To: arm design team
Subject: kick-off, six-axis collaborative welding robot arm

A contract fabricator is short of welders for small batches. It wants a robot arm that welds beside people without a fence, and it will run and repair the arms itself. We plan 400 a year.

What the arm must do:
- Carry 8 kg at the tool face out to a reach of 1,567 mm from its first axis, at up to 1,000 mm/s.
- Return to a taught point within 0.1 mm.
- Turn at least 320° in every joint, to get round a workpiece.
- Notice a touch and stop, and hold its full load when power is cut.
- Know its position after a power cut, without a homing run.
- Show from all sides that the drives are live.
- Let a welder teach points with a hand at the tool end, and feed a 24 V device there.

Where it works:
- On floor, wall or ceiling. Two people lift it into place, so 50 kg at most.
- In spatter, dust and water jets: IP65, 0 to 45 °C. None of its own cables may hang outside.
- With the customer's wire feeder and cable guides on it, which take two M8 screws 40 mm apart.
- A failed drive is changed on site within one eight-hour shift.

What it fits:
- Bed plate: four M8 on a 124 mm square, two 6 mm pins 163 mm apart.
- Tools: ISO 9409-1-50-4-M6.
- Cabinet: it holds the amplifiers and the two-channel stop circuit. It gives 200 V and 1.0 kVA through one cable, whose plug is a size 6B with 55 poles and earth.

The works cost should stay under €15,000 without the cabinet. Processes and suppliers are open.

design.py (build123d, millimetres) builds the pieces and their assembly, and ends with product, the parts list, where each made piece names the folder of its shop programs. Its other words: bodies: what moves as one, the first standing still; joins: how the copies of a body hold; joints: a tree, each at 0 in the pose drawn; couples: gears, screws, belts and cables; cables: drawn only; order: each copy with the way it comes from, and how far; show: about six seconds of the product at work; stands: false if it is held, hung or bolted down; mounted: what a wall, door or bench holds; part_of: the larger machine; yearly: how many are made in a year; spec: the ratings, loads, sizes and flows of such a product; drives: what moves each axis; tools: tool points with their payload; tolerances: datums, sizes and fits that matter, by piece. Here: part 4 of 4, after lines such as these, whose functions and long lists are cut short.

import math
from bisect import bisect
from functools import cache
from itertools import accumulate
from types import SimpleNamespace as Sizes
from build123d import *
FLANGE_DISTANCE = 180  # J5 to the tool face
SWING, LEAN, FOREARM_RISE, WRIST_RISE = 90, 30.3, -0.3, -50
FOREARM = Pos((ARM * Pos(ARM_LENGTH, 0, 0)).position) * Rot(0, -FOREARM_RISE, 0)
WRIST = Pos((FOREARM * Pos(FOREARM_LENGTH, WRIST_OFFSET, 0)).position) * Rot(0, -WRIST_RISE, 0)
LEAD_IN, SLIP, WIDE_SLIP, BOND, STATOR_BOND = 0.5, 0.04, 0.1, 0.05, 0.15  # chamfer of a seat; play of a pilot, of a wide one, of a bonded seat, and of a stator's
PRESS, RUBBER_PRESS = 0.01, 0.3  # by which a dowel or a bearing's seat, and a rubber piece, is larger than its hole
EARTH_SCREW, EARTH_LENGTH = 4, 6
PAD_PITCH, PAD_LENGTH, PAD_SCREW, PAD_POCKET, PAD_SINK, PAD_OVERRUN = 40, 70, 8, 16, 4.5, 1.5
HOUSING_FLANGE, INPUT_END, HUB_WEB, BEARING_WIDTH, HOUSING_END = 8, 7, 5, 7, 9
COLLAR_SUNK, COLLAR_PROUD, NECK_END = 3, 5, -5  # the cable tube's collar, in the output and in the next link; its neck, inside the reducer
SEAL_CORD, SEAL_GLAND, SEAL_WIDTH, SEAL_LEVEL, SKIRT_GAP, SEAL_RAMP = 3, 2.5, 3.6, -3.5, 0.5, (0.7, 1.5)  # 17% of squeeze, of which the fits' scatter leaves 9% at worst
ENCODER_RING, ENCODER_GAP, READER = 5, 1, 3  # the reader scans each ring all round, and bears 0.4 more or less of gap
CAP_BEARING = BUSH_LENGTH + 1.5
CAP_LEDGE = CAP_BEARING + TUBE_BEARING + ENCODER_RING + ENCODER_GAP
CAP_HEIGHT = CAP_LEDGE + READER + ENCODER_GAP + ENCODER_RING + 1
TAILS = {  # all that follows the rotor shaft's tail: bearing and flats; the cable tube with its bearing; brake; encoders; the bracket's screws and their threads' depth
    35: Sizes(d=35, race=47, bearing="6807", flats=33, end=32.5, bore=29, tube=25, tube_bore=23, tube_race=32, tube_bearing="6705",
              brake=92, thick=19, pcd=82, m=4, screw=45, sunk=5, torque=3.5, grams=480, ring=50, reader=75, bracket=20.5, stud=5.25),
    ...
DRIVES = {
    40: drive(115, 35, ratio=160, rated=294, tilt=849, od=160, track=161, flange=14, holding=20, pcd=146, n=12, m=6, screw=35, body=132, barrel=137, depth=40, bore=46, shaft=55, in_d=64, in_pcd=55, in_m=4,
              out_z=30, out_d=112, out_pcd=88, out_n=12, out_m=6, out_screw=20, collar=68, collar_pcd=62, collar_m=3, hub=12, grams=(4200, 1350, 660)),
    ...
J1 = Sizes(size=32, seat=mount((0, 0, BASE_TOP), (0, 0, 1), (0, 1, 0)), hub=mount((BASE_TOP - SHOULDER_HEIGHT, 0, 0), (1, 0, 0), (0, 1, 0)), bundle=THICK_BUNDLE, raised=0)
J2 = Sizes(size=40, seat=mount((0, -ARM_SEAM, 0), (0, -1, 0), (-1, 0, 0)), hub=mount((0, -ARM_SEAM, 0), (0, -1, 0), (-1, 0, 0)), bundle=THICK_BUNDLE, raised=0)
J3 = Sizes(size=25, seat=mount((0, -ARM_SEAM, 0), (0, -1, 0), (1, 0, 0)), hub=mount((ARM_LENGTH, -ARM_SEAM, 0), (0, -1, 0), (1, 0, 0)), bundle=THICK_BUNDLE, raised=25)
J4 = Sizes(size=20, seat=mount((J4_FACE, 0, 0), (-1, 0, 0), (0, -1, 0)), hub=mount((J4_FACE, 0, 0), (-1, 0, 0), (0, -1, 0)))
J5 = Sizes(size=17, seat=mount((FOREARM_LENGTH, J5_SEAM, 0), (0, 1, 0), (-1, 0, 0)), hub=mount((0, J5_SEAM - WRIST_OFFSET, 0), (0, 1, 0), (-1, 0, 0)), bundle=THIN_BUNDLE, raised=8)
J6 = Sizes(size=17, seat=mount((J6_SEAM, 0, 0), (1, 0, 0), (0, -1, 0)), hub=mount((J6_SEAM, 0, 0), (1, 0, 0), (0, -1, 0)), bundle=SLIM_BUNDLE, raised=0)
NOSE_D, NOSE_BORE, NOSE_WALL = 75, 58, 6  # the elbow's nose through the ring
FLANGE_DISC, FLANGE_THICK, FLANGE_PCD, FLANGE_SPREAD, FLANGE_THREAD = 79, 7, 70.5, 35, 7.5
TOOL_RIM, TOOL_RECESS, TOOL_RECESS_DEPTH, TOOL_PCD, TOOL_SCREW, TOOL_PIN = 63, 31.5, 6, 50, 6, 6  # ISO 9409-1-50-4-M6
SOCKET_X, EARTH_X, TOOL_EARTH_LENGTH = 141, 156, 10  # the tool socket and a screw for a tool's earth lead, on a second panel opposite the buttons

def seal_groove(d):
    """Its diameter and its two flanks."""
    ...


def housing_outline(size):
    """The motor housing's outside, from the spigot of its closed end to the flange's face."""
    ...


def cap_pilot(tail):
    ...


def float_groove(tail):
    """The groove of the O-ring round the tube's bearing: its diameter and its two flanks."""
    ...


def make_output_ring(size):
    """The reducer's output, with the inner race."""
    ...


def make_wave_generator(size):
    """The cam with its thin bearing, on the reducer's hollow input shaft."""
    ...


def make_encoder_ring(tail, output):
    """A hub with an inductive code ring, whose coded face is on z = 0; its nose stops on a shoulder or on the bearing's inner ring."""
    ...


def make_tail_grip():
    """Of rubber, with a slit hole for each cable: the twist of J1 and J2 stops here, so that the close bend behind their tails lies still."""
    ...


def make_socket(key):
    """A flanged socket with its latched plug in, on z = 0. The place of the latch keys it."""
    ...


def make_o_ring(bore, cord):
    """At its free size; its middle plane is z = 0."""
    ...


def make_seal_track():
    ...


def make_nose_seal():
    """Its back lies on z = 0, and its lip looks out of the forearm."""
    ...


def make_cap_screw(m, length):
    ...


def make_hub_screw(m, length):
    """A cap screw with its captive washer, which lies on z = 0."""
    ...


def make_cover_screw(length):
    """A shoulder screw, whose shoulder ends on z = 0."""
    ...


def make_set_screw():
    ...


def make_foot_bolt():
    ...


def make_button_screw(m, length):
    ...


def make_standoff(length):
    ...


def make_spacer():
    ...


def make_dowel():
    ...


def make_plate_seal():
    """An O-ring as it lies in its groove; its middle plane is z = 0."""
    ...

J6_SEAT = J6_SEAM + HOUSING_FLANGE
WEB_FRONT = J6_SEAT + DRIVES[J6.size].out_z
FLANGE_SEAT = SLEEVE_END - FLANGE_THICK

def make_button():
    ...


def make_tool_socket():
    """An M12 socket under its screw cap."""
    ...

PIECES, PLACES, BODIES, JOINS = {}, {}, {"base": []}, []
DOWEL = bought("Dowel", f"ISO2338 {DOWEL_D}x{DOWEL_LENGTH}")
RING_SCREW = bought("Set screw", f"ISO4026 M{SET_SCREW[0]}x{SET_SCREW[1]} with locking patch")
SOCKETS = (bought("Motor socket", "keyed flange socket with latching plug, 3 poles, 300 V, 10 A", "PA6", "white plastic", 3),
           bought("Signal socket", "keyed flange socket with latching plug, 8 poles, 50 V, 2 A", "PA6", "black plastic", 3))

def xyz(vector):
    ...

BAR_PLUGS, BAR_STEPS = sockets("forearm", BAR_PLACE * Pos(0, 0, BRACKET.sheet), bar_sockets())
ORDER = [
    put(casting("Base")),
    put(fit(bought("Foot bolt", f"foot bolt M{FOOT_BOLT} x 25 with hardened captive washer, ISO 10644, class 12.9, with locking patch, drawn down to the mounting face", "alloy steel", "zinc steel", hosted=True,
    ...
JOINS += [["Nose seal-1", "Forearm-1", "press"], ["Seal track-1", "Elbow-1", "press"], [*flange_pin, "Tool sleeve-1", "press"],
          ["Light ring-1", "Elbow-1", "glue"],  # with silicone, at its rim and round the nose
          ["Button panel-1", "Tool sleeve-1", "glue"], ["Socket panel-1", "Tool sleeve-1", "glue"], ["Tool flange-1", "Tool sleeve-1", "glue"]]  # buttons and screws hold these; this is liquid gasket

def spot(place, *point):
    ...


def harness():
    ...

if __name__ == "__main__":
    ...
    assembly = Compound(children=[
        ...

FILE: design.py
        PLACES["Nose seal"][0] * make_nose_seal(),  # Nose seal-1
        *[at * make_encoder_ring(20, output=True) for at in PLACES["Output encoder ring 32"]],  # Output encoder ring 32
        PLACES["Output encoder ring 40"][0] * make_encoder_ring(25, output=True),  # Output encoder ring 40-1
        *[at * make_encoder_ring(35, output=True) for at in PLACES["Output encoder ring 50"]],  # Output encoder ring 50
        *[at * make_output_ring(17) for at in PLACES["Output ring 17"]],  # Output ring 17
        PLACES["Output ring 20"][0] * make_output_ring(20),  # Output ring 20-1
        PLACES["Output ring 25"][0] * make_output_ring(25),  # Output ring 25-1
        PLACES["Output ring 32"][0] * make_output_ring(32),  # Output ring 32-1
        PLACES["Output ring 40"][0] * make_output_ring(40),  # Output ring 40-1
        PLACES["Plate seal"][0] * make_plate_seal(),  # Plate seal-1
        PLACES["Seal track"][0] * make_seal_track(),  # Seal track-1
        *[at * make_o_ring(DRIVES[17].od, SEAL_CORD) for at in PLACES["Seam seal 17"]],  # Seam seal 17
        PLACES["Seam seal 25"][0] * make_o_ring(DRIVES[25].od, SEAL_CORD),  # Seam seal 25-1
        PLACES["Seam seal 32"][0] * make_o_ring(DRIVES[32].od, SEAL_CORD),  # Seam seal 32-1
        PLACES["Seam seal 40"][0] * make_o_ring(DRIVES[40].od, SEAL_CORD),  # Seam seal 40-1
        *[at * make_socket(-1.5) for at in PLACES["Signal socket"]],  # Signal socket
        *[at * make_tail_grip() for at in PLACES["Tail grip"]],  # Tail grip
        *[at * make_button() for at in PLACES["Teach button"]],  # Teach button
        PLACES["Tool socket"][0] * make_tool_socket(),  # Tool socket-1
        *[at * make_wave_generator(17) for at in PLACES["Wave generator 17"]],  # Wave generator 17
        PLACES["Wave generator 20"][0] * make_wave_generator(20),  # Wave generator 20-1
        PLACES["Wave generator 25"][0] * make_wave_generator(25),  # Wave generator 25-1
        PLACES["Wave generator 32"][0] * make_wave_generator(32),  # Wave generator 32-1
        PLACES["Wave generator 40"][0] * make_wave_generator(40),  # Wave generator 40-1
        *[at * make_spacer() for at in PLACES["Board spacer"]],  # Board spacer
        *[at * make_button_screw(3, 6) for at in PLACES["Button screw M3x6"]],  # Button screw M3x6
        *[at * make_button_screw(3, 10) for at in PLACES["Button screw M3x10"]],  # Button screw M3x10
        *[at * make_button_screw(3, 12) for at in PLACES["Button screw M3x12"]],  # Button screw M3x12
        *[at * make_button_screw(4, 6) for at in PLACES["Button screw M4x6"]],  # Button screw M4x6
        *[at * make_cap_screw(2, 5) for at in PLACES["Cap screw M2x5"]],  # Cap screw M2x5
        *[at * make_cap_screw(2, 12) for at in PLACES["Cap screw M2x12"]],  # Cap screw M2x12
        *[at * make_cap_screw(2, 16) for at in PLACES["Cap screw M2x16"]],  # Cap screw M2x16
        *[at * make_cap_screw(3, 10) for at in PLACES["Cap screw M3x10"]],  # Cap screw M3x10
        *[at * make_cap_screw(3, 12) for at in PLACES["Cap screw M3x12"]],  # Cap screw M3x12
        *[at * make_cap_screw(3, 16) for at in PLACES["Cap screw M3x16"]],  # Cap screw M3x16
        *[at * make_cap_screw(3, 20) for at in PLACES["Cap screw M3x20"]],  # Cap screw M3x20
        *[at * make_cap_screw(3, 40) for at in PLACES["Cap screw M3x40"]],  # Cap screw M3x40
        *[at * make_cap_screw(4, 10) for at in PLACES["Cap screw M4x10"]],  # Cap screw M4x10
        *[at * make_cap_screw(4, 25) for at in PLACES["Cap screw M4x25"]],  # Cap screw M4x25
        *[at * make_cap_screw(4, 45) for at in PLACES["Cap screw M4x45"]],  # Cap screw M4x45
        *[at * make_cap_screw(5, 30) for at in PLACES["Cap screw M5x30"]],  # Cap screw M5x30
        *[at * make_cap_screw(6, 35) for at in PLACES["Cap screw M6x35"]],  # Cap screw M6x35
        *[at * make_cover_screw(6) for at in PLACES["Cover screw 4x6"]],  # Cover screw 4x6
        *[at * make_cover_screw(10) for at in PLACES["Cover screw 4x10"]],  # Cover screw 4x10
        *[at * make_dowel() for at in PLACES["Dowel"]],  # Dowel
        *[at * make_foot_bolt() for at in PLACES["Foot bolt"]],  # Foot bolt
        *[at * make_hub_screw(3, 10) for at in PLACES["Hub screw M3x10"]],  # Hub screw M3x10
        *[at * make_hub_screw(4, 16) for at in PLACES["Hub screw M4x16"]],  # Hub screw M4x16
        *[at * make_hub_screw(5, 25) for at in PLACES["Hub screw M5x25"]],  # Hub screw M5x25
        *[at * make_hub_screw(6, 20) for at in PLACES["Hub screw M6x20"]],  # Hub screw M6x20
        *[at * make_button_screw(PAD_SCREW, 10) for at in PLACES["Pad screw"]],  # Pad screw
        *[at * make_set_screw() for at in PLACES["Set screw"]],  # Set screw
        *[at * make_standoff(8) for at in PLACES["Standoff M3x8"]],  # Standoff M3x8
        *[at * make_standoff(15) for at in PLACES["Standoff M3x15"]],  # Standoff M3x15
        *[at * make_standoff(25) for at in PLACES["Standoff M3x25"]],  # Standoff M3x25
        PLACES["Tool earth screw"][0] * make_cap_screw(EARTH_SCREW, TOOL_EARTH_LENGTH),  # Tool earth screw-1
    ])

# lasting and peak torque in N m, and degrees a second. The lasting torque is no more than the reducer's limit for its mean load,
# nor than the motor gives through it at 65%
# The column admits no reducer over size 32 at J1. Its bearing, which may carry 580 N m, takes J2's torque: 309 N m from weight at full stretch, 480 in a start or stop,
# which the controller ramps over 0.15 s at least, and under 560 when J2's brake falls in. On a wall the 309 N m turn J1: 2.97 of its motor's 3.2 N m, and a tenth over the reducer's mean load.
SIDE = (0, -1, 0)
AXES = {
    "J1": (J1, "base", "shoulder", "base", (0, 0, 1), (-180, 180), SWING, 281, 484, 100),
    "J2": (J2, "shoulder", "upper arm", "shoulder", SIDE, (-180, 180), LEAN, 410, 647, 100),
    "J3": (J3, "upper arm", "elbow", "elbow", SIDE, (-180, 250), FOREARM_RISE - LEAN, 140, 229, 150),
    "J4": (J4, "elbow", "forearm", "forearm", Plane(FOREARM).x_dir, (-210, 210), 0, 40, 82, 150),
    "J5": (J5, "forearm", "wrist", "forearm", SIDE, (-180, 180), WRIST_RISE - FOREARM_RISE, 39, 54, 180),
    "J6": (J6, "wrist", "tool", "wrist", Plane(WRIST).x_dir, (-210, 210), 0, 39, 54, 180),
}
JOINTS, ROTORS, COUPLES, MOTION = [], [], [], []
for name, (joint, on, moves, holder, way, limits, drawn, rated, peak, speed) in AXES.items():
    hinge = {"type": "hinge", "at": xyz(joint.place.position), "axis": xyz(way)}
    JOINTS.append({"name": name, "on": on, "moves": moves, "range": [round(limit - drawn, 1) for limit in limits], **hinge})
    ROTORS.append({"name": f"{name} rotor", "on": holder, "moves": f"{name} rotor", **hinge})
    COUPLES.append({"follows": f"{name} rotor", "drive": name, "ratio": DRIVES[joint.size].ratio * (-1 if holder == on else 1), "between": joint.wave + joint.flexspline, "unit": True})
    MOTION.append({"joint": name, "by": joint.stator + joint.magnets, "rated": rated, "peak": peak, "speed": speed, "brake": True})


def drawing(datums, rounds=(), faces=(), place=Plane.XY):
    """A piece's close sizes about an axis: diameters (d, z, band), which run true to the datums, and faces (r, z) that set a gap."""
    at = lambda r, z: xyz(place.from_local_coords((0.8 * r, 0.6 * r, z)))
    features = [{"at": at(d / 2, z), "size": band, **({"position": true[0]} if true else {})} for d, z, band, *true in rounds] + [{"at": at(r, z), "place": 0.05} for r, z in faces]
    return {"general": "ISO 2768-mK", "datums": [at(r, z) for r, z in datums], "features": features}


def seat_drawing(joint):
    d, z = DRIVES[joint.size], -HOUSING_FLANGE - 4
    return drawing([(d.barrel / 2 + 1, -HOUSING_FLANGE), (d.barrel / 2, z)], [(d.barrel, z, "H7")], place=joint.seat)


def hub_drawing(joint):
    d = DRIVES[joint.size]
    seal = (NOSE_D, d.out_z + 5, "h7", 0.05) if joint is J4 else (seal_groove(d)[0], SEAL_LEVEL, "H8", 0.12)
    return drawing([(d.collar / 2 + 1.5, d.out_z), (d.collar / 2, d.out_z + 3)], [(d.collar, d.out_z + 3, "H7"), seal], place=joint.hub)


def link_drawing(first, second, position=0.2):
    """A link's first joint gives its datums; the bores of the second keep their place to them, and the arm's calibration takes out the rest."""
    first["features"] += [{**feature, "position": position} for feature in second["features"]]
    return first


def drawings():
    sleeve, flange = DRIVES[J6.size], FLANGE_SEAT + 3
    sheets = {
        "Base": seat_drawing(J1), "Shoulder": link_drawing(hub_drawing(J1), seat_drawing(J2)), "Upper arm": link_drawing(hub_drawing(J2), hub_drawing(J3), 0.12),
        "Elbow": link_drawing(seat_drawing(J3), hub_drawing(J4)), "Forearm": link_drawing(seat_drawing(J4), seat_drawing(J5)), "Wrist": link_drawing(hub_drawing(J5), seat_drawing(J6)),
        "Tool sleeve": drawing([(sleeve.collar / 2 + 1.5, WEB_FRONT), (sleeve.collar / 2, WEB_FRONT + 3)],
                               [(sleeve.collar, WEB_FRONT + 3, "H7"), (seal_groove(sleeve)[0], J6_SEAT + SEAL_LEVEL, "H8", 0.05), (FLANGE_DISC, flange, "H7", 0.05)]),
        "Tool flange": drawing([(TOOL_RECESS / 2 + 3, FLANGE_DISTANCE), (TOOL_RECESS / 2, FLANGE_DISTANCE - 3)],
                               [(TOOL_RECESS, FLANGE_DISTANCE - 3, "H7"), (TOOL_RIM, FLANGE_DISTANCE - 3, "h8"), (FLANGE_DISC - SLIP, flange, "h7", 0.05)])}
    for size, d in DRIVES.items():
        t, bearing, stack, low = d.tail, d.floor - BEARING_WIDTH / 2, d.stack_foot + d.motor.stack / 2, d.out_z - COLLAR_SUNK
        sheets[f"Motor housing {size}"] = drawing(
            [(d.body / 2 + 1.5, 0), (d.body / 2, -d.depth / 2)],
            [(d.body, -d.depth / 2, "H7"), (d.motor.od + STATOR_BOND, stack, "H7", 0.03), (t.race, bearing, "H7", 0.03), (d.track, SEAL_LEVEL, "h7", 0.03),
             (housing_outline(size)[7][0], -HOUSING_FLANGE - 4, "h7", 0.05), (t.brake, d.end + 2, "h7", 0.05)], [(t.race / 2, d.end)])
        sheets[f"Tube collar {size}"] = drawing([(d.collar / 2 - 2, low), ((d.collar - SLIP) / 2, d.out_z)], [(d.collar - SLIP, d.out_z, "h7"), (t.tube + BOND, 0, "H7", 0.03)])
        sheets[f"Cable tube {size}"] = drawing([(t.tube / 2, 0)], [(t.tube, d.reader, "h6")])
        if f"Rotor shaft {size}" in PIECES:
            ring = d.reader + READER + ENCODER_GAP
            sheets[f"Rotor shaft {size}"] = drawing(
                [(t.bore / 2 + 1, d.input), (d.in_d / 2, d.input + 2)],
                [(d.in_d, d.input + 2, "H7"), (t.d + PRESS, bearing, "js6", 0.03), (d.motor.bore - BOND, stack, "h7", 0.03), (t.end, ring + 2, "h7", 0.03)], [(t.end / 2 + 0.3, ring + ENCODER_RING)])
            sheets[f"Rotor shaft {size}"]["features"] += [{"at": [0, side * t.flats / 2, d.brake_back + 4], "place": 0.03} for side in (1, -1)]
    for tail, t in TAILS.items():
        pilot = cap_pilot(t)
        sheets[f"Tail cap {tail}"] = drawing([(pilot / 2 - 1, CAP_HEIGHT), (pilot / 2, CAP_HEIGHT + 5)],
                                             [(pilot, CAP_HEIGHT + 5, "H7"), (t.reader + SLIP, CAP_LEDGE + 2, "H7", 0.03), (float_groove(t)[0], CAP_BEARING + 2, "H9", 0.05)],
                                             [(t.reader / 2 - 4, CAP_LEDGE), (t.tube_race / 2 - 0.5, CAP_BEARING)])
    return sheets


product = {
    "name": "Six-axis collaborative welding robot arm",
    "yearly": 400,
    "pieces": PIECES,
    "bodies": BODIES,
    "joins": JOINS,
    "tolerances": drawings(),
    "joints": JOINTS + ROTORS,
    "couples": COUPLES,
    "drives": MOTION,
    "tools": [{"on": "Tool flange-1", "at": xyz(spot(WRIST, FLANGE_DISTANCE, 0, 0)), "payload_kg": 8}],
    # All rails come from the controller's cabinet, through the connector on the base; the amplifiers, with their fuses and the motors' overload guard, and the two-channel stop circuit stand there.
    # 200 V three-phase, one amplifier an axis, lasting (peak): J1 4.3 A (6.2 A); J2 5.7 A (8.3 A); J3 2.5 A (4 A); J4 to J6 0.9 A (1.7 A). An orange lead runs to each motor socket.
    #   The controller holds the tool to 1,000 mm/s and the supply to 1.0 kVA: lifting the full load at that speed takes 300 W at J2.
    # 24 V, 2.4 A, switched by the stop circuit: the brakes, 0.6 A on J1 and J2, 0.4 A on J3, 0.25 A on J4 to J6. A stop cuts torque and brake supply.
    # 5 V, 0.9 A, and 0.2 mA from the battery board's 3.6 V cell: the encoders.
    #   A green lead runs from an 8-pole socket of its own on the battery board to each signal socket, with the brake's pair, 5 V, 0 V, the cell's line, the serial pair and a screen.
    #   The board shares out the brakes' return, 5 V, 0 V and the cell's line, and joins the screens. Two blue leads run from its 24-pole socket to the connector.
    # 24 V, 0.05 A: the lamp board, by the thin grey lead.
    # 24 V, 0.6 A: the tool board, by the grey lead; black wires join it to the four teach buttons and, through its fuse, to the tool socket. Its 0 V is not tied to the sleeve.
    # Earth: 1.5 mm2, yellow-green, 0.04 ohm from the connector to the tool sleeve, through no plug; a tap runs to each casting's screw, and each motor is screwed to its casting.
    # The orange, grey and blue leads end at the connector, a core to a pole, on 53 of its 55 poles; the screens' core and the earth end on its frame. The cell's line stays in the arm.
    "cables": harness(),
    "order": ORDER,  # the harness is drawn in as each link goes on, which the steps leave out
    "show": [
        {"move": {"J1": -35, "J2": -50, "J3": 15, "J5": -5}, "seconds": 1.3},
        {"light": True, "move": {"J1": -12, "J2": -44, "J3": 7, "J4": 20, "J5": -2, "J6": 40}, "seconds": 1, "steady": True},
        {"move": {"J1": 15, "J2": -50, "J3": 15, "J4": -20, "J5": -5, "J6": 110}, "seconds": 1, "steady": True},
        {"move": {"J1": -100, "J2": -15, "J3": 40, "J4": 80, "J5": 70, "J6": -120}, "seconds": 1.6},
        {"move": {"J1": 0, "J2": 0, "J3": 0, "J4": 0, "J5": 0, "J6": 0}, "seconds": 1.5}],
    "stands": False,
    "part_of": "welding cell",  # the arm is sold whole; the cell's bed plate takes its four foot bolts, and its cabinet feeds it
    "mounted": ["Base-1"],
    "spec": {"grams": 44000, "volts": 200, "watts": 1000, "ip": 65, "celsius": [0, 45], "mates": [["Tool flange-1", "PCD 50"]]},
}
